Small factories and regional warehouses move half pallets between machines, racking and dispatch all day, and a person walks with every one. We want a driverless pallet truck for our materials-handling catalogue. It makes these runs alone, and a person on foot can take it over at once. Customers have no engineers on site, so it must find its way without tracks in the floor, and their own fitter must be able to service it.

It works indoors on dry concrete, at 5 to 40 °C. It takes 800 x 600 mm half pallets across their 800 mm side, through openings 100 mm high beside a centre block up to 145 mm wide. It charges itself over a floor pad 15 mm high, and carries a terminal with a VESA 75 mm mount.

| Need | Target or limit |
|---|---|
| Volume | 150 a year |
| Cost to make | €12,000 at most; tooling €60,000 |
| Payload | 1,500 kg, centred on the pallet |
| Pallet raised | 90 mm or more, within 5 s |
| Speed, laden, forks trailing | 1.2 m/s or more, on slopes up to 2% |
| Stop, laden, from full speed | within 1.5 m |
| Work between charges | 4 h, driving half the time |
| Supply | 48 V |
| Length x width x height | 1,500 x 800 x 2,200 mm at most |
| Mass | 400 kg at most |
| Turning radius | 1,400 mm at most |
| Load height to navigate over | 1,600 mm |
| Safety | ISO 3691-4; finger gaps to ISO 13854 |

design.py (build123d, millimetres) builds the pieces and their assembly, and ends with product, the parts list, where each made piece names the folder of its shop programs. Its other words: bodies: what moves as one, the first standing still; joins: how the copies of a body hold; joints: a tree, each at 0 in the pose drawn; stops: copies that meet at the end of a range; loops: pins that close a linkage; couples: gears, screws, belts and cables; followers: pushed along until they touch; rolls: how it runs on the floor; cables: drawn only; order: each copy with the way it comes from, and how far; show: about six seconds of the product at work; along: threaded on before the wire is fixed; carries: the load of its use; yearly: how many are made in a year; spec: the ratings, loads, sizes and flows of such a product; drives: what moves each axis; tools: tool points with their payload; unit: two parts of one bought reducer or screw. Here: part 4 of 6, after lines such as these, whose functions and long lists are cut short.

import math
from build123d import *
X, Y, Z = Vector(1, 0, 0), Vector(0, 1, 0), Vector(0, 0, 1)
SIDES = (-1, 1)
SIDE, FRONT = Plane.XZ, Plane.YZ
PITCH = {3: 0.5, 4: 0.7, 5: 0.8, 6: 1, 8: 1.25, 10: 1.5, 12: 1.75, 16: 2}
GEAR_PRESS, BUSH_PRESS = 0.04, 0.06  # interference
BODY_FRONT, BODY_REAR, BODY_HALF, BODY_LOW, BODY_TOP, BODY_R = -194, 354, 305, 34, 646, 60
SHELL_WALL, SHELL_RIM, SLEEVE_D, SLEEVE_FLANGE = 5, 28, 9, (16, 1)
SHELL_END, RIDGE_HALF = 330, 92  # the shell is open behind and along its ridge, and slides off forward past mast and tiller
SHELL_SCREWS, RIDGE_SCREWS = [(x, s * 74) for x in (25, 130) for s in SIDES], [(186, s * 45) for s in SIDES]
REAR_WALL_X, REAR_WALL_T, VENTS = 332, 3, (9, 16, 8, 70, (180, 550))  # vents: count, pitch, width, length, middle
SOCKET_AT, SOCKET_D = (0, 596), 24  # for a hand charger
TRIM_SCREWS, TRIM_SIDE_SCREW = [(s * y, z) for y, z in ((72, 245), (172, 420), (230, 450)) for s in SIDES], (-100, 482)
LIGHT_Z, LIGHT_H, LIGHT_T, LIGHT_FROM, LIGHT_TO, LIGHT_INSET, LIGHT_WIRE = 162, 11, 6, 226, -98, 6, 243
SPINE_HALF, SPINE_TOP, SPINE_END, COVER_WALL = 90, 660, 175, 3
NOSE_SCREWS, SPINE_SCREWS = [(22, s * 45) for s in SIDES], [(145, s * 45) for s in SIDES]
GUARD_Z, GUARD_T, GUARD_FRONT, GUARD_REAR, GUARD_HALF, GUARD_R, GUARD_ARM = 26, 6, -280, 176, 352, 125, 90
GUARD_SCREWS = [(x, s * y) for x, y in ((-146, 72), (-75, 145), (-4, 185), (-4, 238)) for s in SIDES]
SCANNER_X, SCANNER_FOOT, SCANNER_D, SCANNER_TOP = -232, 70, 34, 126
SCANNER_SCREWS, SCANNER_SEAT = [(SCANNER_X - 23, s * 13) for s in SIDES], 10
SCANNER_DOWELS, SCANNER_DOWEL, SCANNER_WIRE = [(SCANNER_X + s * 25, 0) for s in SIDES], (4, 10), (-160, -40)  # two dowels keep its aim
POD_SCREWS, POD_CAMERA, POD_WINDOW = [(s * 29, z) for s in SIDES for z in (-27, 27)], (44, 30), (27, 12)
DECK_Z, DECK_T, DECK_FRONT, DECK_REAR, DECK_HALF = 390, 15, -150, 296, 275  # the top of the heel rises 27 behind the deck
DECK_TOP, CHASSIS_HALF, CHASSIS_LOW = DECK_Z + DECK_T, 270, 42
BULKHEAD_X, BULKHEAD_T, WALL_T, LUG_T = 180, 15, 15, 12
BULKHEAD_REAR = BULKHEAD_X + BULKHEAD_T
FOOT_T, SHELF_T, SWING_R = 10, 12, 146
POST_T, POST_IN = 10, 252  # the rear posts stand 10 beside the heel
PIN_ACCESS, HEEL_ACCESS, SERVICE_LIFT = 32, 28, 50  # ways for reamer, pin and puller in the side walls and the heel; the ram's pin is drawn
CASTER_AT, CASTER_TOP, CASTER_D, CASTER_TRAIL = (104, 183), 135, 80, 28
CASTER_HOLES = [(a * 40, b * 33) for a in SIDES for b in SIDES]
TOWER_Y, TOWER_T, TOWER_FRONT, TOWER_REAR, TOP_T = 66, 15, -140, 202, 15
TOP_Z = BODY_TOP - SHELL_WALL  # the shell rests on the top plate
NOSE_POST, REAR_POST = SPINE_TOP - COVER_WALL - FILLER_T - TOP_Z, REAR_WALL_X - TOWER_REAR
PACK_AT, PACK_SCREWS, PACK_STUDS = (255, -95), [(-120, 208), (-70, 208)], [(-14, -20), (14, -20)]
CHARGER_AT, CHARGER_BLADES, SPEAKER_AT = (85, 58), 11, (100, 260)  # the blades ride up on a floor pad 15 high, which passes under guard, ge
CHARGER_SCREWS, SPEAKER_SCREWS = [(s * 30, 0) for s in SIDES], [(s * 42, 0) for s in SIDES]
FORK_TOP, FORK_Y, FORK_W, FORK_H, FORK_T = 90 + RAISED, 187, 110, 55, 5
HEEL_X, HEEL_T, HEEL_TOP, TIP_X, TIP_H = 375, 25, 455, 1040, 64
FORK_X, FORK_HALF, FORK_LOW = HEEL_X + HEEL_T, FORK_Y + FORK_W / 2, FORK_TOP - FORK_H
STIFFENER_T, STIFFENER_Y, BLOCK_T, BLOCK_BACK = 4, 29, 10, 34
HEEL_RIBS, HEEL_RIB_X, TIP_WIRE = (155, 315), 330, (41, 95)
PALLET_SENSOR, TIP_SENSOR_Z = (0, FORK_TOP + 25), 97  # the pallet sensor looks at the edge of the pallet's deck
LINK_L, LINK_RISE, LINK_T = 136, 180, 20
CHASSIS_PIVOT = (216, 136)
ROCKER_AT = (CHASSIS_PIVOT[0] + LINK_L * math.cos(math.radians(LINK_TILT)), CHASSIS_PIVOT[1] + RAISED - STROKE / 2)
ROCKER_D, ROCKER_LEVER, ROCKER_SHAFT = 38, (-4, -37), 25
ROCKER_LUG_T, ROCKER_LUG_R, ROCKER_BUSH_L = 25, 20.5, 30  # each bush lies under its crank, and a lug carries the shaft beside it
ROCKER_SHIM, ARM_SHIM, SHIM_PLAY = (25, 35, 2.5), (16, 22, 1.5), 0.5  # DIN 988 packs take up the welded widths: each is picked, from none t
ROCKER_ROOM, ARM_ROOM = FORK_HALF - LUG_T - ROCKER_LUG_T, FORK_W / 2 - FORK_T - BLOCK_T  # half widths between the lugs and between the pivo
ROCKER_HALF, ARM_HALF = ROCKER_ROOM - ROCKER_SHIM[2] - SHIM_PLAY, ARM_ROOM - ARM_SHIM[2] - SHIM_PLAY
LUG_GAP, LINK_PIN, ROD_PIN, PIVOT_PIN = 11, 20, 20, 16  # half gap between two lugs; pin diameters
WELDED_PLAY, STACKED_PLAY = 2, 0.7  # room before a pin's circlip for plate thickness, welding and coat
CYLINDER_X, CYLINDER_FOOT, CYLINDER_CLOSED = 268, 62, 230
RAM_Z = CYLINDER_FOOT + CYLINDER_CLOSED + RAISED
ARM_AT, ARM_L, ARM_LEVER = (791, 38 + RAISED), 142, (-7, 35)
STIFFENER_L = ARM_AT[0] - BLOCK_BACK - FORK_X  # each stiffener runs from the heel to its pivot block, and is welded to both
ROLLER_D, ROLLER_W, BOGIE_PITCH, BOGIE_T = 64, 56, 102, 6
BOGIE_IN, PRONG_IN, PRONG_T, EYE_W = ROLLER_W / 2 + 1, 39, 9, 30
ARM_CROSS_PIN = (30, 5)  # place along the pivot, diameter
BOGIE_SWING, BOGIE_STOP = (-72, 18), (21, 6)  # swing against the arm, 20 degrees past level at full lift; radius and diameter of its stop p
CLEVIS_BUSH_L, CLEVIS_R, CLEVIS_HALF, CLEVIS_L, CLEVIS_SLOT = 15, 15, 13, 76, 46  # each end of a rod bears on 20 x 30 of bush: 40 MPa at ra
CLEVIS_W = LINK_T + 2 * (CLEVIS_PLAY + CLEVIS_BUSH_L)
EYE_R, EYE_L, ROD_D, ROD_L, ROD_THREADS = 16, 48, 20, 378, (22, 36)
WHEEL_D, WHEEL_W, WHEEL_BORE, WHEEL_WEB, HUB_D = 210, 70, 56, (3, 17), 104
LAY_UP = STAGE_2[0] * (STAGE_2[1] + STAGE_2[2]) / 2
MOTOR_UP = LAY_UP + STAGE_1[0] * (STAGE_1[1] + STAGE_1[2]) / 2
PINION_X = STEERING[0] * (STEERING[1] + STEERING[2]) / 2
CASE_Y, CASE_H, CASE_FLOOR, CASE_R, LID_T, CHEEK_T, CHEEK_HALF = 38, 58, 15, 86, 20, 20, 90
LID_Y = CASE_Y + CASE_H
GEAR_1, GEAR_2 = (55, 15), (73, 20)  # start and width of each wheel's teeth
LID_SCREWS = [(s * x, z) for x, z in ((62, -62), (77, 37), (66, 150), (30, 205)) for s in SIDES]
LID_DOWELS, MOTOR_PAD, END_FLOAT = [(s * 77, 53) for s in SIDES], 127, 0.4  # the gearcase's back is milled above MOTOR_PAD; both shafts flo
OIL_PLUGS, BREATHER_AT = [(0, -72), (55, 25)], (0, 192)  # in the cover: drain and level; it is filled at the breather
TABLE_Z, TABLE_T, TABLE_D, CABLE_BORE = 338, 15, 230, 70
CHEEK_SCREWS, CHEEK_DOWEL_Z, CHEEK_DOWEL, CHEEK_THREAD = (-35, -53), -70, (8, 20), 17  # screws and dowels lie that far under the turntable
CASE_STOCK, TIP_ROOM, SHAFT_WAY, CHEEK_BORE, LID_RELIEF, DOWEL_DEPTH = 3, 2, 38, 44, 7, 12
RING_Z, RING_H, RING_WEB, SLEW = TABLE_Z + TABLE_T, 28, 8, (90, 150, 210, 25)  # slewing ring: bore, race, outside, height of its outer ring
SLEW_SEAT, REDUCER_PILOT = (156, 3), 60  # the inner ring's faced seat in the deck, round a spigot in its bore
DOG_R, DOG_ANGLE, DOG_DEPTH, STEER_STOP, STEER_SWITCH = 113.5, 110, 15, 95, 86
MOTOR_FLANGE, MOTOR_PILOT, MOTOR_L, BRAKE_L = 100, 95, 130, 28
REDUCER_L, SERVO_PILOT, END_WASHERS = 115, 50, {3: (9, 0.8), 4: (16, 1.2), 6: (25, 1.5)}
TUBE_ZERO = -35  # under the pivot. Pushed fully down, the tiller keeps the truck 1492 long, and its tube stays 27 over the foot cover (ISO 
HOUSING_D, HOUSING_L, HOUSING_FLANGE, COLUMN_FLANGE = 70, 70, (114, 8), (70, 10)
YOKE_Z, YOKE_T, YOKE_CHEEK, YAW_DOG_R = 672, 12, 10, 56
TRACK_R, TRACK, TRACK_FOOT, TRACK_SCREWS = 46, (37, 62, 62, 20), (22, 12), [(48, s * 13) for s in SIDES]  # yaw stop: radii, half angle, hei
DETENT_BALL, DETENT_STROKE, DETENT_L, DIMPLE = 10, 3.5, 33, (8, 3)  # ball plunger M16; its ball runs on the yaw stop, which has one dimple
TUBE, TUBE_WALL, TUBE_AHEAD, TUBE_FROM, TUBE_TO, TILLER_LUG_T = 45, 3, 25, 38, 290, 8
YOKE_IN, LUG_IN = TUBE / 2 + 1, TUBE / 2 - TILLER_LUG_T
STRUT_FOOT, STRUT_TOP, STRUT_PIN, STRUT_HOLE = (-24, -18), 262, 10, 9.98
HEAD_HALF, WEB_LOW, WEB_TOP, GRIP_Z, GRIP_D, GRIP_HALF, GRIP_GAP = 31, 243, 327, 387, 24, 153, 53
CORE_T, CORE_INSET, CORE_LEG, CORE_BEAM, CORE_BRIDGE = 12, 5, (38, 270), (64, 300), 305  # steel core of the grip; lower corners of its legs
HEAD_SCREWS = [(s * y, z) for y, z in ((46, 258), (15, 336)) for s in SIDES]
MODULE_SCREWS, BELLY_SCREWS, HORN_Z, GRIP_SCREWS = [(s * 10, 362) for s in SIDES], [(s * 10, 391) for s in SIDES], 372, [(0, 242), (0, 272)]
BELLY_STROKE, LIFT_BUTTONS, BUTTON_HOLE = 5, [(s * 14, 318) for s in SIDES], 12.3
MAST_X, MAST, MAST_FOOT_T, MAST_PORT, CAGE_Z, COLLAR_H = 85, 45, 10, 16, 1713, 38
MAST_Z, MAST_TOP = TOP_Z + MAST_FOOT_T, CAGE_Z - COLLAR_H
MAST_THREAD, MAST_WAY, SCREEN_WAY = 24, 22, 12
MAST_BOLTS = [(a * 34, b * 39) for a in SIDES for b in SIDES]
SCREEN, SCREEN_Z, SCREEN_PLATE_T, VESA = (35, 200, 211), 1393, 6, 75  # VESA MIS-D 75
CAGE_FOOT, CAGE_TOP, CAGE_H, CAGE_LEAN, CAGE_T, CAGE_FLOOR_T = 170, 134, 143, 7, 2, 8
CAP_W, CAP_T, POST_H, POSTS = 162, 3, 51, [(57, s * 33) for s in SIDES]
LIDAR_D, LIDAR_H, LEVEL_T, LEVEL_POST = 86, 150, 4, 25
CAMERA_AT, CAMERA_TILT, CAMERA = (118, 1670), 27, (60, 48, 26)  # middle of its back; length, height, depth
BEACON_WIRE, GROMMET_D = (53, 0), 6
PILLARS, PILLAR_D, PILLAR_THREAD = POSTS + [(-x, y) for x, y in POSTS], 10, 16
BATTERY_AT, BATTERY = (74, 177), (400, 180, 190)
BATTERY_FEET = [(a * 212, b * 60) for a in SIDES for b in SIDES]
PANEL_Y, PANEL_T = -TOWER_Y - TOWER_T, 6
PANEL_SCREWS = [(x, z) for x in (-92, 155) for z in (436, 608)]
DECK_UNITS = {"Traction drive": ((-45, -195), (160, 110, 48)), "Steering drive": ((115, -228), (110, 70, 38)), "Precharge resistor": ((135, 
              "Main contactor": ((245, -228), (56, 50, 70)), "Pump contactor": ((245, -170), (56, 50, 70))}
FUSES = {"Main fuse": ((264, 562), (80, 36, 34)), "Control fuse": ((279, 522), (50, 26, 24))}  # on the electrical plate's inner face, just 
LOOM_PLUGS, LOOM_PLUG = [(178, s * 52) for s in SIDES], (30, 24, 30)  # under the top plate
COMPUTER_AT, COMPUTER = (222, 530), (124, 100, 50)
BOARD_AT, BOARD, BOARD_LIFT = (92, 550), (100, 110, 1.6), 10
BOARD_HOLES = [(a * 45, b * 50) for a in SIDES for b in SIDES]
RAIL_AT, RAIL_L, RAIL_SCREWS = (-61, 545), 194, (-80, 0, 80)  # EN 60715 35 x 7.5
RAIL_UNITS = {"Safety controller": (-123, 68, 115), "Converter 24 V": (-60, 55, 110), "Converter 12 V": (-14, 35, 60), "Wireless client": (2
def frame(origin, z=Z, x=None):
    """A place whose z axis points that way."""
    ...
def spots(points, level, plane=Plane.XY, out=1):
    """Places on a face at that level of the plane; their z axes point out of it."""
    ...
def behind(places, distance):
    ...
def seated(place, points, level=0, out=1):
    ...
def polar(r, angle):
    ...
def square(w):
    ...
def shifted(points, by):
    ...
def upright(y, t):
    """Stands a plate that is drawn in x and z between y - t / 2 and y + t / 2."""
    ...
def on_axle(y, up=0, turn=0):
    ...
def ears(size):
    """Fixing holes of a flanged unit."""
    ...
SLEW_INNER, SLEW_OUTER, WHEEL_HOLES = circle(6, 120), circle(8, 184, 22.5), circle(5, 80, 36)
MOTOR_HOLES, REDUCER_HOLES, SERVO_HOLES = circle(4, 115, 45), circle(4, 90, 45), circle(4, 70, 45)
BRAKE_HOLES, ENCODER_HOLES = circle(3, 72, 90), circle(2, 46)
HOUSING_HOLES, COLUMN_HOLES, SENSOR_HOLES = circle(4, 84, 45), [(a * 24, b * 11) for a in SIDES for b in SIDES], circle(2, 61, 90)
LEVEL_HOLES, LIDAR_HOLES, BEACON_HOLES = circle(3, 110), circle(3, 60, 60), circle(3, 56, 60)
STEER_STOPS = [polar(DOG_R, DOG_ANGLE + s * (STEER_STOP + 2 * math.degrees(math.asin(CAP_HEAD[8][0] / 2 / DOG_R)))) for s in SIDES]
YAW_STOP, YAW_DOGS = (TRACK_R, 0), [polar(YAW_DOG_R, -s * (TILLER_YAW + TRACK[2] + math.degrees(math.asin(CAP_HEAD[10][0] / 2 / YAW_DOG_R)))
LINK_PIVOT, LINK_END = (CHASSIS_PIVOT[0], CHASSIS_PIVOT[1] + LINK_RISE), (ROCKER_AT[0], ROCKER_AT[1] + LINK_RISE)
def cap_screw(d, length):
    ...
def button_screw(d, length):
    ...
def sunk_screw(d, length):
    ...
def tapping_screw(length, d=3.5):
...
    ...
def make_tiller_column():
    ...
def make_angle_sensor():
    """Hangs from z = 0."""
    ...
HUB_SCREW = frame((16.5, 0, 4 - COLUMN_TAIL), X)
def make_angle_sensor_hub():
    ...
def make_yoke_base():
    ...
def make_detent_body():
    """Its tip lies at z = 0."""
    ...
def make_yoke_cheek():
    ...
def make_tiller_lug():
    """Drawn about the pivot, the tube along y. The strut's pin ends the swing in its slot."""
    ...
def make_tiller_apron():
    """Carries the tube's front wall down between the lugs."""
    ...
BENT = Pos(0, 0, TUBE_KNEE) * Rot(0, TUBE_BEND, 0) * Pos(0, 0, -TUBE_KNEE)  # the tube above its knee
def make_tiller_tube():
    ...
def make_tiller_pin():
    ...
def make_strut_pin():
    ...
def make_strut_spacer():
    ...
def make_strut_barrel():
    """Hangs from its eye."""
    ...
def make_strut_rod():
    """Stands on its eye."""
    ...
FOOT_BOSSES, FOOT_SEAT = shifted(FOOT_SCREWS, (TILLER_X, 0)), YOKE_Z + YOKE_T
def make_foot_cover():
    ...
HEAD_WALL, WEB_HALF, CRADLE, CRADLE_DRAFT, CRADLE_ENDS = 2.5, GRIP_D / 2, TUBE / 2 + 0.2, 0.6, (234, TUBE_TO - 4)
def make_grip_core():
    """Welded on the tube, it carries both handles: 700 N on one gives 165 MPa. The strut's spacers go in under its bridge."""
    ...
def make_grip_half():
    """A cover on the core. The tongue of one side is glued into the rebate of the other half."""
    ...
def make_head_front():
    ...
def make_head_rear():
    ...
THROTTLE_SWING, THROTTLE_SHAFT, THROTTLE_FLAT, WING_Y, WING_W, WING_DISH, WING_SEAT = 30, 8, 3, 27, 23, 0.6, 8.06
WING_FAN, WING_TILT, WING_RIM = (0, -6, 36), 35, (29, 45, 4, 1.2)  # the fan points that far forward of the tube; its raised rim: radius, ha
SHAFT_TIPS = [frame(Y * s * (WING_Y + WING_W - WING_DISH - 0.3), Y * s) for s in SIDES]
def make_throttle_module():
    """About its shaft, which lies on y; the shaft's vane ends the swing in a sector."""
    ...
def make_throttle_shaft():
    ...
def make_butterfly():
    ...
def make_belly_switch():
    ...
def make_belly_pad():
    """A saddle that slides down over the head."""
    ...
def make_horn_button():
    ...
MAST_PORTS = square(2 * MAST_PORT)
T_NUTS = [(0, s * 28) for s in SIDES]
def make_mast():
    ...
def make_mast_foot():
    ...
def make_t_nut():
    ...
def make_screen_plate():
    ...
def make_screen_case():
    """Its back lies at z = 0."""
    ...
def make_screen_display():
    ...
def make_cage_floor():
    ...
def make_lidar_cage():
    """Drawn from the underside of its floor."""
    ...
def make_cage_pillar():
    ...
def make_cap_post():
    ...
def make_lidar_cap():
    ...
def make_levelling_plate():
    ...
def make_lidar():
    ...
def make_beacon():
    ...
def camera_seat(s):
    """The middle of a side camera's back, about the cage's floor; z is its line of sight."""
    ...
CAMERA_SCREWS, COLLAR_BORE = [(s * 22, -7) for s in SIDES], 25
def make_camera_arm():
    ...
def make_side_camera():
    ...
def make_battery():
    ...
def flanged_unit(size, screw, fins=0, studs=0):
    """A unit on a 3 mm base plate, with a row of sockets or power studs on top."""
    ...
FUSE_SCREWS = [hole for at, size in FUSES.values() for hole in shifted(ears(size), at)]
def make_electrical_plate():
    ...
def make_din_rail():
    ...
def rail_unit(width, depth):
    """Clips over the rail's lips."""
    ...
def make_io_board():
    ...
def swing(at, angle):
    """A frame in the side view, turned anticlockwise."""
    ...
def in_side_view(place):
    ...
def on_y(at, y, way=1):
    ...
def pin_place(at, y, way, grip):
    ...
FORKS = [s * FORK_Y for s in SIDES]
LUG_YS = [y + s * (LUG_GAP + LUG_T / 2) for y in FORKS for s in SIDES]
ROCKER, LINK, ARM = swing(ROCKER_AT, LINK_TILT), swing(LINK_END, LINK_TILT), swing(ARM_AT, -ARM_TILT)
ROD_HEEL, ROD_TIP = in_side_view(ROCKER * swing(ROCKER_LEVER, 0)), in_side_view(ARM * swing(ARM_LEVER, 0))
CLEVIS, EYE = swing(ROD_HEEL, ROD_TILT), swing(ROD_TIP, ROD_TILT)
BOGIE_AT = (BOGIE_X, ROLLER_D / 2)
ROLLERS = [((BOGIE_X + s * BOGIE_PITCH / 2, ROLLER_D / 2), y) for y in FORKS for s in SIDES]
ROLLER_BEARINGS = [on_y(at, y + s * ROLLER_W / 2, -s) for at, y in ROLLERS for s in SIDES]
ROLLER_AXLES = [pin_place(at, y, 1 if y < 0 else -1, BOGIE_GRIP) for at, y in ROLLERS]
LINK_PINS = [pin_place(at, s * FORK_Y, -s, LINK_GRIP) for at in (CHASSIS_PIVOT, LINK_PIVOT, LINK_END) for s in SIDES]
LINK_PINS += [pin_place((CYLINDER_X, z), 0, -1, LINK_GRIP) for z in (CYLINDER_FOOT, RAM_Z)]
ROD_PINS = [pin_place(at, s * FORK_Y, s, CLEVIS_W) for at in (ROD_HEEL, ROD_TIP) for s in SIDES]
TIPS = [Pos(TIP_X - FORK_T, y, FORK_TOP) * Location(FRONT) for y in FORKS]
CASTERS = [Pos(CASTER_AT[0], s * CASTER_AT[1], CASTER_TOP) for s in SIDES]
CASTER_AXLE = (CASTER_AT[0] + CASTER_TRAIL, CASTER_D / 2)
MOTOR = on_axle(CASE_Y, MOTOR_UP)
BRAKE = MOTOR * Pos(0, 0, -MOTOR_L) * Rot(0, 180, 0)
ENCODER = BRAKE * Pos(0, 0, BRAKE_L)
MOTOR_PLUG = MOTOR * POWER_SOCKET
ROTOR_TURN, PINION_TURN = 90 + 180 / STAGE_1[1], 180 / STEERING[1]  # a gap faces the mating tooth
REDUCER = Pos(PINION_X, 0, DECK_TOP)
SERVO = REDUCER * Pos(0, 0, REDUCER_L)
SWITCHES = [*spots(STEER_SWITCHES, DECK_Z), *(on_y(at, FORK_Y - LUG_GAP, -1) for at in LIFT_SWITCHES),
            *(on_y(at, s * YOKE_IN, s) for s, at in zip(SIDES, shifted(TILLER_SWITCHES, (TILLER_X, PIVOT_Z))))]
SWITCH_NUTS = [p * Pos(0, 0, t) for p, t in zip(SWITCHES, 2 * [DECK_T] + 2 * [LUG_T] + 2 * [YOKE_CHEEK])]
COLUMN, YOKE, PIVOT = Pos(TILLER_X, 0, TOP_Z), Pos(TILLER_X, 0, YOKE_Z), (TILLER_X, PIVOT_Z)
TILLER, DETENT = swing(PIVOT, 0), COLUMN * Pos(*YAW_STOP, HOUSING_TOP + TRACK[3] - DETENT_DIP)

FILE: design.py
HEAD = TILLER * Pos(-TUBE_AHEAD, 0, TUBE_ZERO) * BENT
GRIP = HEAD * Pos(0, 0, GRIP_Z)
STRUT_LOW, STRUT_HIGH = shifted([STRUT_FOOT], PIVOT)[0], in_side_view(HEAD * Pos(0, 0, STRUT_TOP))

STRUT_TILT = -math.degrees(math.atan2(STRUT_HIGH[0] - STRUT_LOW[0], STRUT_HIGH[1] - STRUT_LOW[1]))
CAGE = Pos(MAST_X, 0, CAGE_Z)
LEVEL_Z, CAP_Z = CAGE_FLOOR_T + LEVEL_POST, CAGE_H + POST_H
SCREEN_PLATE = frame((MAST_X - MAST / 2, 0, SCREEN_Z), -X, -Y)
PANEL = Location(SIDE.offset(PANEL_T - PANEL_Y))
POD = Pos(BODY_FRONT, 0, POD_AT[1])
SOCKET = spots([SOCKET_AT], REAR_WALL_X + REAR_WALL_T, FRONT)[0]
BUTTONS = [HEAD * p for p in spots(LIFT_BUTTONS, HEAD_HALF, FRONT)]
LIGHTS = [Pos(0, 0, LIGHT_Z) * Rot(90 - 90 * s, 0, 0) for s in SIDES]
TRIM_FIXINGS = spots(TRIM_SCREWS, BODY_FRONT, FRONT) + [p * Rot(180, 0, 0) for p in side_spots(TRIM_SIDE_SCREW, BODY_HALF)]
LIGHT_FIXINGS = spots(LIGHT_SCREWS, BODY_FRONT, FRONT) + [p * Rot(180, 0, 0) for p in side_spots(LIGHT_SIDE_SCREW, BODY_HALF)]


def each(places, piece):
    return [place * piece for place in places]


if __name__ == "__main__":
    inner_6205, outer_6205 = bearing("6205")
    inner_6203, outer_6203 = bearing("6203")
    inner_6003, outer_6003 = bearing("6003")
    bearings_6205 = [on_axle(SHAFT_Y), on_axle(LID_Y), COLUMN * Pos(0, 0, -HOUSING_L), COLUMN * Pos(0, 0, HOUSING_TOP - WHEEL_BEARING[2])]
    bearings_6003 = [on_axle(LAYSHAFT_Y, LAY_UP), on_axle(LID_Y, LAY_UP)]
    deck_unit = lambda name, **features: Pos(*DECK_UNITS[name][0], DECK_TOP) * flanged_unit(DECK_UNITS[name][1], 5, **features)
    fuse = lambda name: on_y(FUSES[name][0], PANEL_Y) * flanged_unit(FUSES[name][1], 4, studs=True)
    on_rail = lambda name: PANEL * Pos(RAIL_UNITS[name][0], RAIL_AT[1]) * rail_unit(*RAIL_UNITS[name][1:])
    assembly = Compound(children=[
        Pos(0, 0, DECK_Z) * make_deck(),  # Deck
        *each(spots(DECK_SCREWS, DECK_TOP), sunk_screw(8, 30)),  # Deck screw
        Location(FRONT.offset(BULKHEAD_X)) * make_bulkhead(),  # Bulkhead
        *each([upright(s * (CHASSIS_HALF - WALL_T / 2), WALL_T) for s in SIDES], make_side_wall()),  # Side wall
        Pos(0, 0, CHASSIS_LOW - FOOT_T) * make_foot_plate(),  # Foot plate
        *each([Location(FRONT.offset(SHELL_END + POST_T / 2)) * Rot(0, 90 - 90 * s, 0) for s in SIDES], make_rear_post()),  # Rear post
        upright(0, LUG_T) * make_front_post(),  # Front post
        *each([p * Pos(0, 0, SHELF_T / 2) * Rot(90 - 90 * s, 0, 0) for s, p in zip(SIDES, CASTERS)], make_caster_shelf()),  # Caster shelf
        *each([upright(y, LUG_T) for y in LUG_YS], make_link_rib()),  # Link rib
        *each([upright(s * (LUG_GAP + LUG_T / 2), LUG_T) for s in SIDES], make_cylinder_rib()),  # Cylinder rib
        *each([upright(s * (TOWER_Y + TOWER_T / 2), TOWER_T) for s in SIDES], make_tower_wall()),  # Tower wall
        *each(spots(TOWER_FOOT_SCREWS, DECK_Z, out=-1), sunk_screw(8, 30)),  # Tower screw
        Pos(0, 0, TOP_Z - TOP_T) * make_top_plate(),  # Top plate
        *each(spots(TOP_SCREWS, TOP_Z), sunk_screw(8, 30)),  # Top plate screw
        *each(CASTERS, make_caster_plate()),  # Caster plate
        *each(CASTERS, make_caster_fork()),  # Caster fork
        *each([on_y(CASTER_AXLE, s * CASTER_AT[1]) for s in SIDES], wheel(CASTER_D, 36, 12.1)),  # Caster wheel
        *each([p for caster in CASTERS for p in seated(caster, CASTER_HOLES, -6, -1)], cap_screw(10, 16)),  # Caster screw

        Location(FRONT.offset(HEEL_X)) * make_heel_plate(),  # Heel plate
        *each([Pos(FORK_X, y, FORK_TOP) for y in FORKS], make_fork()),  # Fork
        *each([Pos(FORK_X + STIFFENER_L / 2, y, FORK_TOP) * Rot(0, 0, 90 - 90 * s) for y in FORKS for s in SIDES], make_fork_stiffener()),  # Fork stiffener
        *each([swing(ARM_AT, 0) * upright(y + s * (FORK_W / 2 - FORK_T - BLOCK_T / 2), BLOCK_T) for y in FORKS for s in SIDES], make_pivot_block()),  # Pivot block
        *each(TIPS, make_tip_plate()),  # Tip plate
        *each([upright(s * (FORK_HALF - LUG_T / 2), LUG_T) for s in SIDES], make_heel_cheek()),  # Heel cheek
        *each([on_y(LINK_END, s * FORK_HALF, s) for s in SIDES], blind_grommet(HEEL_ACCESS, LUG_T)),  # Heel grommet
        *each([swing(ROCKER_AT, 0) * upright(s * (FORK_HALF - LUG_T - ROCKER_LUG_T / 2), ROCKER_LUG_T) for s in SIDES], make_rocker_lug()),  # Rocker lug
        Location(FRONT.offset(HEEL_X)) * make_heel_seal(),  # Heel seal
        *each([Pos(0, 0, z) for z in HEEL_RIBS], make_heel_rib()),  # Heel rib
        *each([swing(LINK_END, 0) * upright(y, LUG_T) for y in LUG_YS], make_link_lug()),  # Link lug
        *each([upright(s * (LUG_GAP + LUG_T / 2), LUG_T) for s in SIDES], make_ram_bracket()),  # Ram bracket
        *each([on_y(ARM_AT, y + s * FORK_W / 2, -s) for y in FORKS for s in SIDES], wrapped_bush(PIVOT_PIN, PIVOT_PIN + 2, FORK_T + BLOCK_T)),  # Arm bush
        *each(TIPS, make_tip_sensor()),  # Tip sensor
        *each([p for tip in TIPS for p in seated(tip, TIP_SCREWS, FORK_T)], sunk_screw(3, 12)),  # Tip sensor screw
        spots([PALLET_SENSOR], FORK_X, FRONT, -1)[0] * make_pallet_sensor(),  # Pallet sensor
        spots([PALLET_SENSOR], HEEL_X, FRONT, -1)[0] * nut(18, 24, 4),  # Pallet sensor nut

        on_y(ROCKER_AT, 0) * make_rocker_tube(),  # Rocker tube
        *each([ROCKER * upright(y, LINK_T) for y in FORKS], make_rocker_crank()),  # Rocker crank
        *each([on_y(ROCKER_AT, s * ROCKER_HALF, -s) for s in SIDES], wrapped_bush(ROCKER_SHAFT, 28, ROCKER_BUSH_L)),  # Rocker bush
        on_y(ROCKER_AT, 0) * make_rocker_shaft(),  # Rocker shaft
        *each([on_y(ROCKER_AT, s * y, s * way) for y, way in ((ROCKER_ROOM, -1), (FORK_HALF, 1)) for s in SIDES], shim_pack(*ROCKER_SHIM)),  # Rocker shim
        *each([on_y(ROCKER_AT, s * (ROCKER_GRIP / 2 + 0.05), s) for s in SIDES], circlip(ROCKER_SHAFT)),  # Rocker circlip
        *each([LINK * upright(y, LINK_T) for y in FORKS], make_upper_link()),  # Upper link
        *each([on_y(at, y - LINK_T / 2) for at in (CHASSIS_PIVOT, LINK_PIVOT, LINK_END) for y in FORKS], wrapped_bush(LINK_PIN, LINK_PIN + 3, LINK_T)),  # Link bush
        *each(LINK_PINS, make_link_pin()),  # Link pin
        *each(behind(LINK_PINS, LINK_GRIP + WELDED_PLAY + 0.05), circlip(LINK_PIN)),  # Link pin circlip
        *each([CLEVIS * upright(y, 0) for y in FORKS], make_rod_clevis()),  # Rod clevis
        *each([EYE * upright(y, 0) for y in FORKS], make_rod_eye()),  # Rod eye
        *each([EYE * frame((ROD_THREADS[0] - EYE_L, y, 0), -X) for y in FORKS], make_push_rod()),  # Push rod
        *each([CLEVIS * frame((CLEVIS_L, y, 0), X) for y in FORKS], nut(16, 24, 8)),  # Rod lock nut
        *each([on_y(ROD_TIP, y - EYE_W / 2) for y in FORKS], wrapped_bush(ROD_PIN, ROD_PIN + 3, EYE_W)),  # Rod bush
        *each([on_y(ROD_HEEL, y + s * CLEVIS_W / 2, -s) for y in FORKS for s in SIDES], wrapped_bush(ROD_PIN, ROD_PIN + 3, CLEVIS_BUSH_L)),  # Clevis bush
        *each(ROD_PINS, make_rod_pin()),  # Rod pin
        *each(behind(ROD_PINS, CLEVIS_W + STACKED_PLAY + 0.05), circlip(ROD_PIN)),  # Rod pin circlip
        *each([ARM * Pos(0, y, 0) for y in FORKS], make_wheel_arm()),  # Wheel arm
        *each([ARM * frame(Y * y, Y) for y in FORKS], make_arm_pin()),  # Arm pin
        *each([on_y(ARM_AT, y + s * ARM_HALF, s) for y in FORKS for s in SIDES], shim_pack(*ARM_SHIM)),  # Arm shim
        *each([ARM * Pos(0, y + ARM_CROSS_PIN[0], 0) for y in FORKS], ring(3.2, ARM_CROSS_PIN[1] + BUSH_PRESS, 28, -14)),  # Arm cross pin
        *each([on_y(BOGIE_AT, y + s * PRONG_IN, s) for y in FORKS for s in SIDES], make_bogie_bush()),  # Bogie bush
        *each([swing(BOGIE_AT, 0) * upright(y + s * (BOGIE_IN + BOGIE_T / 2), BOGIE_T) for y in FORKS for s in SIDES], make_bogie_plate()),  # Bogie plate
        *each([on_y(BOGIE_AT, y) for y in FORKS], make_bogie_pin()),  # Bogie pin
        *each([ARM * Pos(0, y, 0) * BOGIE_STOP_AT * Pos(0, 0, -18) for y in FORKS], dowel(BOGIE_STOP[1], 18)),  # Bogie stop
        *each([on_y(BOGIE_AT, y + s * (BOGIE_IN - 0.12), -s) * Rot(0, 0, 90 * s) for y in FORKS for s in SIDES], e_clip()),  # Bogie clip
        *each([on_y(at, y) for at, y in ROLLERS], make_load_roller()),  # Load roller
        *each(ROLLER_AXLES, make_roller_axle()),  # Roller axle
        *each(behind(ROLLER_AXLES, BOGIE_GRIP + STACKED_PLAY + 0.05), circlip(17)),  # Roller circlip
        *each(behind(ROLLER_BEARINGS, -1), ring(17.1, 22, 1)),  # Roller shim
        *each(ROLLER_BEARINGS, inner_6203),  # Bearing 6203 inner
        *each(ROLLER_BEARINGS, outer_6203),  # Bearing 6203 outer
        *each(bearings_6003, inner_6003),  # Bearing 6003 inner
        *each(bearings_6003, outer_6003),  # Bearing 6003 outer
        Pos(CYLINDER_X, 0, CYLINDER_FOOT) * make_cylinder_barrel(),  # Cylinder barrel
        Pos(CYLINDER_X, 0, RAM_Z) * make_cylinder_ram(),  # Cylinder ram
        Pos(*PACK_AT) * make_power_pack(),  # Power pack
        *each(spots(PACK_SCREWS, BULKHEAD_X, FRONT, -1), cap_screw(10, 30)),  # Power pack screw

        on_axle(CASE_Y) * make_gearcase(),  # Gearcase
        on_axle(LID_Y) * make_gearcase_cover(),  # Gearcase cover
        *each(seated(on_axle(LID_Y), LID_SCREWS, LID_T), sunk_screw(6, 30)),  # Gearcase screw
        *each(seated(on_axle(LID_Y), OIL_PLUGS, LID_T), set_screw(8, 8)),  # Oil plug
        on_axle(LID_Y) * Pos(*BREATHER_AT, LID_T) * make_breather(),  # Breather
        *each(seated(on_axle(LID_Y), LID_DOWELS, -DOWEL_DEPTH), dowel(6, 20)),  # Gearcase dowel
        on_axle(CASE_Y) * ring(*SEAL),  # Shaft seal
        on_axle(-CASE_Y - CHEEK_T) * make_wheel_cheek(),  # Wheel cheek
        *each(spots(CHEEK_BLOCKS, TABLE_Z), make_cheek_block()),  # Cheek block
        *each(seated(on_axle(-CASE_Y - CHEEK_T), CHEEK_HOLES, 0, -1), cap_screw(8, 35)),  # Cheek screw
        *each([p for y in (CASE_Y, -CASE_Y) for p in seated(on_axle(y), CHEEK_DOWELS, -CHEEK_DOWEL[1] / 2)], dowel(*CHEEK_DOWEL)),  # Cheek dowel
        on_axle(0, 0, 90) * make_wheel_shaft(),  # Wheel shaft
        on_axle(WHEEL_KEYS[0][0], 0, 90) * parallel_key(28, WHEEL_KEYS[0][1]),  # Wheel key
        on_axle(WHEEL_KEYS[1][0], 0, 90) * parallel_key(28, WHEEL_KEYS[1][1]),  # Final gear key
        on_axle(0, 0, 90) * make_wheel_hub(),  # Wheel hub
        on_axle(0, 0, 90) * make_drive_wheel(),  # Drive wheel
        *each(seated(on_axle(0, 0, 90), WHEEL_HOLES, WHEEL_WEB[0], -1), cap_screw(10, 30)),  # Wheel screw
        on_axle(GEAR_2[0], 0, 90) * make_final_gear(),  # Final gear
        *each([on_axle(-CASE_Y), on_axle(sum(GEAR_2))], make_shaft_spacer()),  # Shaft spacer
        on_axle(0, LAY_UP, 90) * make_layshaft(),  # Layshaft
        on_axle(LAY_KEY[0], LAY_UP, 90) * parallel_key(20, LAY_KEY[1]),  # Lay gear key
        on_axle(GEAR_1[0], LAY_UP, 90) * make_lay_gear(),  # Lay gear
        on_axle(GEAR_1[0] - 1, MOTOR_UP, ROTOR_TURN) * make_motor_pinion(),  # Motor pinion
        on_axle(PINION_END, MOTOR_UP) * end_washer(4),  # Motor pinion washer
        on_axle(PINION_END + END_WASHERS[4][1], MOTOR_UP) * cap_screw(4, 8),  # Motor pinion screw
        *each(bearings_6205, inner_6205),  # Bearing 6205 inner
        *each(bearings_6205, outer_6205),  # Bearing 6205 outer
        MOTOR * make_traction_stator(),  # Traction stator
        MOTOR * Rot(0, 0, ROTOR_TURN) * make_traction_rotor(),  # Traction rotor
        *each(seated(MOTOR, MOTOR_HOLES, -10, -1), cap_screw(8, 20)),  # Traction motor screw
        MOTOR_PLUG * make_motor_plug(),  # Motor plug
        BRAKE * make_motor_brake(),  # Motor brake
        BRAKE * Rot(0, 0, 180 - ROTOR_TURN) * make_brake_hub(),  # Brake hub
        *each(seated(BRAKE, BRAKE_HOLES, BRAKE_L - 6), cap_screw(5, 30)),  # Brake screw
        ENCODER * make_motor_encoder(),  # Motor encoder
        ENCODER * make_encoder_hub(),  # Encoder hub
        ENCODER * ENCODER_SCREW * set_screw(4, 4),  # Encoder set screw
        *each(seated(BRAKE, ENCODER_HOLES, BRAKE_L + 2), cap_screw(3, 8)),  # Encoder screw
        Pos(0, 0, TABLE_Z) * make_turntable(),  # Turntable
        *each(spots(TABLE_SCREWS, RING_Z), sunk_screw(10, 30)),  # Turntable screw
        *each(spots(BLOCK_SCREWS, RING_Z), button_screw(10, 30)),  # Cheek block screw
        Pos(0, 0, RING_Z) * make_ring_gear(),  # Ring gear
        Pos(0, 0, RING_Z + RING_WEB) * make_slewing_outer(),  # Slewing outer ring
        Pos(0, 0, DECK_Z + SLEW_SEAT[1]) * make_slewing_inner(),  # Slewing inner ring
        *each(spots(SLEW_OUTER, RING_Z + RING_WEB + SLEW[3] - 9), cap_screw(8, 35)),  # Ring gear screw
        *each(spots(SLEW_INNER, DECK_TOP), cap_screw(12, 35)),  # Slewing ring screw
        Pos(0, 0, DECK_TOP) * grommet(CABLE_BORE, DECK_T),  # Drive grommet
        Pos(0, 0, RING_Z) * make_cable_clamp(),  # Cable clamp
        *each([*spots(STEER_STOPS, DECK_Z, out=-1), *spots([polar(DOG_R, DOG_ANGLE)], RING_Z + RING_H)], cap_screw(8, 12)),  # Steering stop
        Pos(PINION_X, 0, RING_Z) * Rot(0, 0, PINION_TURN) * make_steering_pinion(),  # Steering pinion
        frame((PINION_X, 0, RING_Z), -Z) * end_washer(6),  # Steering pinion washer
        frame((PINION_X, 0, RING_Z - END_WASHERS[6][1]), -Z) * cap_screw(6, 12),  # Steering pinion screw
        REDUCER * make_reducer_housing(),  # Reducer housing
        REDUCER * Rot(0, 0, PINION_TURN) * make_reducer_output(),  # Reducer output
        REDUCER * make_reducer_input(),  # Reducer input
        *each(seated(REDUCER, REDUCER_HOLES, 12), cap_screw(6, 25)),  # Reducer screw
        REDUCER * COUPLING_SCREW * set_screw(5, 6),  # Coupling set screw
        SERVO * make_steering_stator(),  # Steering stator
        SERVO * make_steering_rotor(),  # Steering rotor
        *each(seated(SERVO, SERVO_HOLES, 8), cap_screw(4, 16)),  # Steering motor screw
        *each(SWITCHES, proximity_switch()),  # Proximity switch
        *each(SWITCH_NUTS, nut(8, 13, 4)),  # Switch nut

        Pos(*BATTERY_AT, DECK_TOP) * make_battery(),  # Battery
        *each(spots(shifted(BATTERY_FEET, BATTERY_AT), DECK_TOP + 4), cap_screw(8, 16)),  # Battery screw
        deck_unit("Traction drive", fins=12),  # Traction drive
        deck_unit("Steering drive", fins=8),  # Steering drive
        deck_unit("Precharge resistor", studs=True),  # Precharge resistor
        deck_unit("Main contactor", studs=True),  # Main contactor
        deck_unit("Pump contactor", studs=True),  # Pump contactor
        *each(spots(sum(DECK_UNIT_HOLES.values(), []), DECK_TOP + 3), cap_screw(5, 12)),  # Deck unit screw
        PANEL * Pos(0, 0, -PANEL_T) * make_electrical_plate(),  # Electrical plate
        *each(seated(PANEL, PANEL_SCREWS), button_screw(6, 16)),  # Electrical plate screw
        PANEL * Pos(*COMPUTER_AT) * flanged_unit(COMPUTER, 4, fins=11),  # Computer
        *each(seated(PANEL, shifted(ears(COMPUTER), COMPUTER_AT), 3), cap_screw(4, 8)),  # Computer screw
        fuse("Main fuse"),  # Main fuse
        fuse("Control fuse"),  # Control fuse
        *each([on_y(at, PANEL_Y + 3) for at in FUSE_SCREWS], cap_screw(4, 8)),  # Fuse screw
        *each(spots(LOOM_PLUGS, TOP_Z - TOP_T, out=-1), flanged_unit(LOOM_PLUG, 4)),  # Loom plug
        *each(spots(LOOM_SCREWS, TOP_Z - TOP_T - 3, out=-1), cap_screw(4, 12)),  # Loom plug screw
        PANEL * Pos(*RAIL_AT) * make_din_rail(),  # DIN rail
        *each(seated(PANEL, [(RAIL_AT[0] + x, RAIL_AT[1]) for x in RAIL_SCREWS], 1), button_screw(4, 6)),  # Rail screw
        on_rail("Safety controller"),  # Safety controller
        on_rail("Converter 24 V"),  # Converter 24 V
        on_rail("Converter 12 V"),  # Converter 12 V
        on_rail("Wireless client"),  # Wireless client
        *each(seated(PANEL, shifted(BOARD_HOLES, BOARD_AT)), standoff(3, 5.5, BOARD_LIFT, 5)),  # Board standoff
        PANEL * Pos(*BOARD_AT, BOARD_LIFT) * make_io_board(),  # IO board
        *each(seated(PANEL, shifted(BOARD_HOLES, BOARD_AT), BOARD_LIFT + BOARD[2]), cap_screw(3, 6)),  # Board screw
        Pos(BULKHEAD_REAR, *CHARGER_AT) * make_charge_contacts(),  # Charging contacts
        *each(spots(shifted(CHARGER_SCREWS, CHARGER_AT), BULKHEAD_X, FRONT, -1), cap_screw(6, 25)),  # Contact screw
        spots([SPEAKER_AT], BULKHEAD_REAR, FRONT)[0] * make_speaker(),  # Speaker
        *each(spots(shifted(SPEAKER_SCREWS, SPEAKER_AT), BULKHEAD_REAR + 3, FRONT), cap_screw(5, 12)),  # Speaker screw

        make_body_shell(),  # Body shell
        *each(behind(SHELL_FIXINGS, -SHELL_WALL), make_shell_sleeve()),  # Shell sleeve
        *each(behind(SHELL_FIXINGS, SLEEVE_FLANGE[1]), button_screw(6, 16)),  # Shell screw
        *each(FLANGE_FIXINGS, ring(4, 5, 5, -5)),  # Flange insert
        *each(behind(FLANGE_FIXINGS, POST_T), button_screw(4, 16)),  # Flange screw
        make_ridge_strip(),  # Ridge strip
        *each(spots(RIDGE_SCREWS, BODY_TOP), sunk_screw(5, 12)),  # Ridge screw
        *each(spots(REAR_POSTS, TOWER_REAR, FRONT), standoff(6, 10, REAR_POST, 8)),  # Rear wall standoff
        Location(FRONT.offset(REAR_WALL_X)) * make_rear_wall(),  # Rear wall

        Location(FRONT.offset(REAR_WALL_X)) * make_rear_flap(),  # Rear flap
        *each(spots(REAR_POSTS, REAR_WALL_X + REAR_WALL_T, FRONT), button_screw(6, 12)),  # Rear wall screw
        SOCKET * panel_unit(SOCKET_D, 30, 32, 6),  # Charging socket
        SOCKET * Pos(0, 0, -REAR_WALL_T - 5) * nut(SOCKET_D, 28, 5),  # Charging socket nut
        make_v_trim(),  # V trim
        *each(TRIM_FIXINGS, ring(4, 5, 5, -5)),  # Trim insert
        *each(behind(TRIM_FIXINGS, SHELL_WALL), button_screw(4, 10)),  # Trim screw
        *each(LIGHTS, make_corner_lens()),  # Corner lens
        *each(LIGHTS, make_corner_strip()),  # Corner light strip
        *each(LIGHT_FIXINGS, ring(3, 4, 4, -4)),  # Lens insert
        *each(behind(LIGHT_FIXINGS, SHELL_WALL), button_screw(3, 8)),  # Lens screw
        *each(spots(BUTTON_SPOTS[:2], BODY_TOP), make_stop_button()),  # Stop button
        *each(spots(BUTTON_SPOTS[2:], BODY_TOP), make_selector_knob()),  # Selector switch
        *each(spots(BUTTON_SPOTS, TOP_Z, out=-1), ring(22, 26, 6)),  # Button nut
        make_nose_cover(),  # Nose cover
        make_nose_light(),  # Nose light
        make_slot_filler(),  # Slot filler
        make_spine_cover(),  # Spine cover
        *each(spots(NOSE_SCREWS, TOP_Z), standoff(3, 5.5, NOSE_POST, 5)),  # Nose standoff
        *each(spots(NOSE_SCREWS, SPINE_TOP), sunk_screw(3, 10)),  # Nose screw
        *each(spots(SPINE_SCREWS, SPINE_TOP - 5), cap_screw(4, 25)),  # Spine screw
        POD * make_camera_housing(),  # Camera housing
        POD * make_front_camera(),  # Front camera
        *each(spots(shifted(POD_SCREWS, POD_AT), BODY_FRONT + SHELL_WALL, FRONT), tapping_screw(16)),  # Housing screw
        Pos(0, 0, GUARD_Z) * make_guard_plate(),  # Guard plate
        *each(spots(GUARD_SCREWS, GUARD_Z, out=-1), sunk_screw(6, 16)),  # Guard screw
        *each(spots(SCANNER_DOWELS, GUARD_Z), dowel(*SCANNER_DOWEL)),  # Scanner dowel
        Pos(SCANNER_X, 0, GUARD_Z + GUARD_T) * make_floor_scanner(),  # Floor scanner
        *each(spots(SCANNER_SCREWS, GUARD_Z + GUARD_T + SCANNER_SEAT), cap_screw(4, 16)),  # Scanner screw

        COLUMN * make_tiller_housing(),  # Tiller housing
        *each(seated(COLUMN, HOUSING_HOLES, HOUSING_TOP), sunk_screw(6, 20)),  # Tiller housing screw
        COLUMN * Pos(0, 0, HOUSING_TOP + TRACK[3] / 2) * make_yaw_stop(),  # Yaw stop
        *each(seated(COLUMN, TRACK_SCREWS, -TOP_T, -1), ring(8.4, 16, 1.6)),  # Yaw stop washer
        *each(seated(COLUMN, TRACK_SCREWS, -TOP_T - 1.6, -1), cap_screw(8, 35)),  # Yaw stop screw
        COLUMN * make_tiller_column(),  # Tiller column
        COLUMN * Pos(0, 0, -HOUSING_L - 1.25) * circlip(25),  # Column circlip
        COLUMN * Pos(0, 0, -HOUSING_L) * make_angle_sensor(),  # Angle sensor
        COLUMN * Pos(0, 0, -HOUSING_L) * make_angle_sensor_hub(),  # Angle sensor hub
        COLUMN * Pos(0, 0, -HOUSING_L) * HUB_SCREW * set_screw(4, 4),  # Hub set screw
        *each(seated(COLUMN, SENSOR_HOLES, -HOUSING_L - 4, -1), cap_screw(3, 10)),  # Angle sensor screw
        YOKE * make_yoke_base(),  # Yoke base
        *each([swing(PIVOT, 0) * upright(s * (YOKE_IN + YOKE_CHEEK / 2), YOKE_CHEEK) for s in SIDES], make_yoke_cheek()),  # Yoke cheek
        *each(seated(YOKE, YAW_DOGS, 0, -1), cap_screw(10, 12)),  # Yaw dog
        DETENT * Pos(0, 0, DETENT_STROKE) * make_detent_body(),  # Detent body
        DETENT * Pos(0, 0, DETENT_BALL / 2) * Sphere(DETENT_BALL / 2),  # Detent ball
        *each(seated(YOKE, COLUMN_HOLES, YOKE_T), cap_screw(6, 20)),  # Yoke screw
        TILLER * Pos(-TUBE_AHEAD, 0, TUBE_ZERO) * make_tiller_tube(),  # Tiller tube
        *each([TILLER * upright(s * (TUBE - TILLER_LUG_T) / 2, TILLER_LUG_T) for s in SIDES], make_tiller_lug()),  # Tiller lug
        TILLER * Location(FRONT.offset(-TUBE_AHEAD - TUBE / 2)) * make_tiller_apron(),  # Tiller apron
        *each([on_y(PIVOT, s * LUG_IN, s) for s in SIDES], wrapped_bush(PIVOT_PIN, PIVOT_PIN + 2, TILLER_LUG_T)),  # Tiller bush
        pin_place(PIVOT, 0, 1, YOKE_GRIP) * make_tiller_pin(),  # Tiller pin
        on_y(PIVOT, YOKE_GRIP / 2 + WELDED_PLAY + 0.05) * circlip(PIVOT_PIN),  # Tiller pin circlip
        pin_place(STRUT_LOW, 0, -1, YOKE_GRIP) * make_strut_pin(),  # Strut pin
        on_y(STRUT_LOW, -YOKE_GRIP / 2 - WELDED_PLAY - 0.05, -1) * Rot(0, 0, 90) * circlip(STRUT_PIN),  # Strut pin circlip
        on_y(STRUT_HIGH, -TUBE / 2) * dowel(STRUT_PIN, TUBE),  # Strut dowel
        *each([on_y(at, s * (eye / 2 + 0.2), s) for at, eye in zip((STRUT_LOW, STRUT_HIGH), STRUT_EYES) for s in SIDES], make_strut_spacer()),  # Strut spacer
        swing(STRUT_HIGH, STRUT_TILT) * make_strut_barrel(),  # Gas spring barrel
        swing(STRUT_LOW, STRUT_TILT) * make_strut_rod(),  # Gas spring rod
        make_foot_cover(),  # Foot cover
        *each(spots(FOOT_BOSSES, FOOT_SEAT + COVER_WALL), cap_screw(4, 12)),  # Foot cover screw
        HEAD * Location(FRONT.offset(-CORE_T / 2)) * make_grip_core(),  # Grip core
        *each([HEAD * Rot(0, 0, 90 - 90 * s) for s in SIDES], make_grip_half()),  # Grip half
        *each([HEAD * p for s in SIDES for p in spots(GRIP_SCREWS, s * (CRADLE + COVER_WALL), FRONT, s)], button_screw(3, 8)),  # Grip screw
        HEAD * make_head_front(),  # Head front
        HEAD * make_head_rear(),  # Head rear
        *each([HEAD * p for p in spots(HEAD_SCREWS, WEB_HALF + 4, FRONT)], tapping_screw(38)),  # Head screw
        GRIP * make_throttle_module(),  # Throttle module
        GRIP * make_throttle_shaft(),  # Throttle shaft
        *each([HEAD * p for p in spots(MODULE_SCREWS, HEAD_HALF, FRONT)], button_screw(3, 20)),  # Throttle screw
        *each([GRIP * Rot(0, WING_TILT, 0) * frame(Y * s * WING_Y, Y * s, -X * s) for s in SIDES], make_butterfly()),  # Butterfly
        *each([GRIP * p for p in behind(SHAFT_TIPS, 0.3)], end_washer(3)),  # Butterfly washer
        *each([GRIP * p for p in behind(SHAFT_TIPS, 0.3 + END_WASHERS[3][1])], button_screw(3, 8)),  # Butterfly screw
        HEAD * make_belly_switch(),  # Belly switch
        HEAD * make_belly_pad(),  # Belly pad
        *each([HEAD * p for p in spots(BELLY_SCREWS, HEAD_HALF, FRONT)], button_screw(3, 10)),  # Belly switch screw
        HEAD * frame((-HEAD_HALF, 0, HORN_Z), -X, -Y) * make_horn_button(),  # Horn button
        HEAD * frame((HEAD_WALL - HEAD_HALF, 0, HORN_Z), X) * nut(12, 14, 2.5),  # Horn button nut
        *each(BUTTONS, panel_unit(12, 11, 17, 4)),  # Lift button
        *each(behind(BUTTONS, -HEAD_WALL - 2.5), nut(12, 14, 2.5)),  # Lift button nut

        Pos(MAST_X, 0, MAST_Z) * make_mast(),  # Mast
        Pos(MAST_X, 0, TOP_Z) * make_mast_foot(),  # Mast foot
        Pos(MAST_X, 0, MAST_Z) * grommet(MAST_WAY, MAST_FOOT_T),  # Mast foot grommet
        *each(spots(shifted(MAST_PORTS, (MAST_X, 0)), TOP_Z, out=-1), sunk_screw(6, 30)),  # Mast foot screw
        *each(spots(shifted(MAST_BOLTS, (MAST_X, 0)), MAST_Z), sunk_screw(10, 25)),  # Mast bolt
        *each(seated(SCREEN_PLATE, T_NUTS, -2), make_t_nut()),  # T nut
        SCREEN_PLATE * make_screen_plate(),  # Screen plate
        *each(seated(SCREEN_PLATE, T_NUTS, SCREEN_PLATE_T), sunk_screw(5, 12)),  # Screen plate screw
        SCREEN_PLATE * Pos(0, 0, SCREEN_PLATE_T) * make_screen_case(),  # Screen case
        SCREEN_PLATE * Pos(0, 0, SCREEN_PLATE_T) * make_screen_display(),  # Screen display
        *each(seated(SCREEN_PLATE, square(VESA), 0, -1), cap_screw(4, 12)),  # Screen screw
        CAGE * make_cage_floor(),  # Cage floor
        CAGE * Pos(0, 0, CAGE_FLOOR_T) * grommet(MAST_WAY, CAGE_FLOOR_T),  # Cage floor grommet
        *each(seated(CAGE, MAST_PORTS, CAGE_FLOOR_T), cap_screw(6, 65)),  # Cage floor screw
        CAGE * make_camera_arm(),  # Camera arm
        *each([CAGE * camera_seat(s) for s in SIDES], make_side_camera()),  # Side camera
        *each([p for s in SIDES for p in seated(CAGE * camera_seat(s), CAMERA_SCREWS, CAMERA[2] - 4)], cap_screw(4, 30)),  # Side camera screw
        *each(seated(CAGE, LEVEL_HOLES, CAGE_FLOOR_T), standoff(5, 8, LEVEL_POST, 8)),  # Levelling post
        CAGE * Pos(0, 0, LEVEL_Z) * make_levelling_plate(),  # Levelling plate
        *each(seated(CAGE, LIDAR_HOLES, LEVEL_Z, -1) + seated(CAGE, LEVEL_HOLES, LEVEL_Z + LEVEL_T), cap_screw(5, 12)),  # Lidar screw
        CAGE * Pos(0, 0, LEVEL_Z + LEVEL_T) * make_lidar(),  # Lidar
        CAGE * make_lidar_cage(),  # Lidar cage
        CAGE * Pos(*BEACON_WIRE, CAGE_H) * grommet(GROMMET_D, CAGE_T, 1.5),  # Grommet
        *each(seated(CAGE, PILLARS, CAGE_FLOOR_T), make_cage_pillar()),  # Cage pillar
        *each(seated(CAGE, PILLARS, 0, -1), sunk_screw(4, 16)),  # Pillar screw
        *each(seated(CAGE, PILLARS[2:], CAGE_H), button_screw(4, 10)),  # Cage screw
        *each(seated(CAGE, POSTS, CAGE_H), make_cap_post()),  # Cap post
        CAGE * Pos(0, 0, CAP_Z) * make_lidar_cap(),  # Lidar cap
        *each(seated(CAGE, POSTS, CAP_Z + CAP_T), cap_screw(4, 70)),  # Cap screw
        CAGE * Pos(0, 0, CAP_Z + CAP_T) * make_beacon(),  # Beacon
        *each(seated(CAGE, BEACON_HOLES, CAP_Z, -1), button_screw(4, 10)),  # Beacon screw
    ])


# The product

def n(name, *numbers):
    """Names of copies: n("Pin", 2, 3)."""
    return [f"{name}-{k}" for k in numbers or (1,)]


def first(name, count, start=1):
    return n(name, *range(start, start + count))


def made(name, material, finish, **more):
    return {name: {"folder": name.lower().replace(" ", "_"), "material": material, "finish": finish, **more}}


def unit(name, sold_as, finish, grams, *threads, **more):
    return {name: {"bought": sold_as, "finish": finish, "grams": grams, **({"threads": sum(threads, [])} if threads else {}), **more}}


def thread(places, d, depth, male=False, pitch=None):
    return [{"male": male, "d": d, "pitch": pitch or PITCH[d], "from": list(p.position), "to": list((p * Pos(0, 0, -depth)).position)} for p in places]


def hinge(name, on, moves, at, axis, **more):
    return {"name": name, "type": "hinge", "on": on, "moves": moves, "at": list(at), "axis": list(axis), **more}


def xz(at, y=0):
    return [at[0], y, at[1]]


def put(copies, way=None, travel=0, **more):
    return {"put": copies, **({"from": list(way), "travel": travel} if way else {}), **more}


def group(name, *steps):
    return {"group": name, "steps": list(steps)}


def pair(name, way, travel, start=1):
    """Two copies, each from its own side."""
    return [put(n(name, start + k), way * s, travel) for k, s in enumerate(SIDES)]


def bearing_copies(size, *numbers):
    return n(f"Bearing {size} inner", *numbers) + n(f"Bearing {size} outer", *numbers)


S355, S235, PIN_STEEL, GEAR_STEEL, ALLOY = "structural steel S355", "mild steel S235", "alloy steel 42CrMo4", "case-hardening steel 16MnCr5", "aluminium 6061-T6"
BLACK, GREY, DARK, MOULDED = "#101114 paint", "#45464b paint", "#1d1e22 paint", "#45464b plastic"
HANDS = ("near", "far")

pieces = {}
for name in ("Deck", "Bulkhead", "Side wall", "Foot plate", "Caster shelf", "Link rib", "Cylinder rib", "Tower wall", "Top plate", "Guard plate", "Mast foot", "Turntable", "Wheel cheek", "Gearcase cover",
             "Rear post", "Front post"):
    pieces |= made(name, S355, GREY)
for name in ("Pivot block", "Tip plate", "Heel cheek", "Heel rib", "Link lug", "Ram bracket", "Rocker tube", "Rocker crank", "Upper link", "Bogie plate", "Rocker lug"):
    pieces |= made(name, S355, BLACK)
for name in ("Yoke base", "Yoke cheek", "Tiller tube", "Tiller lug", "Tiller apron"):
    pieces |= made(name, S235, DARK)
for name in ("Arm pin", "Bogie pin", "Yaw stop"):
    pieces |= made(name, PIN_STEEL, "blackened steel")
for name in ("Link pin", "Rod pin", "Roller axle", "Wheel shaft", "Ring gear", "Tiller pin", "Strut pin"):
    pieces |= made(name, PIN_STEEL, "steel")
for name in ("Motor pinion", "Lay gear", "Layshaft", "Final gear", "Steering pinion"):
    pieces |= made(name, GEAR_STEEL, "steel")
for name in ("Cage floor", "Cage pillar", "Lidar cap", "Cap post", "Camera arm", "Screen plate", "Levelling plate"):
    pieces |= made(name, ALLOY, GREY)
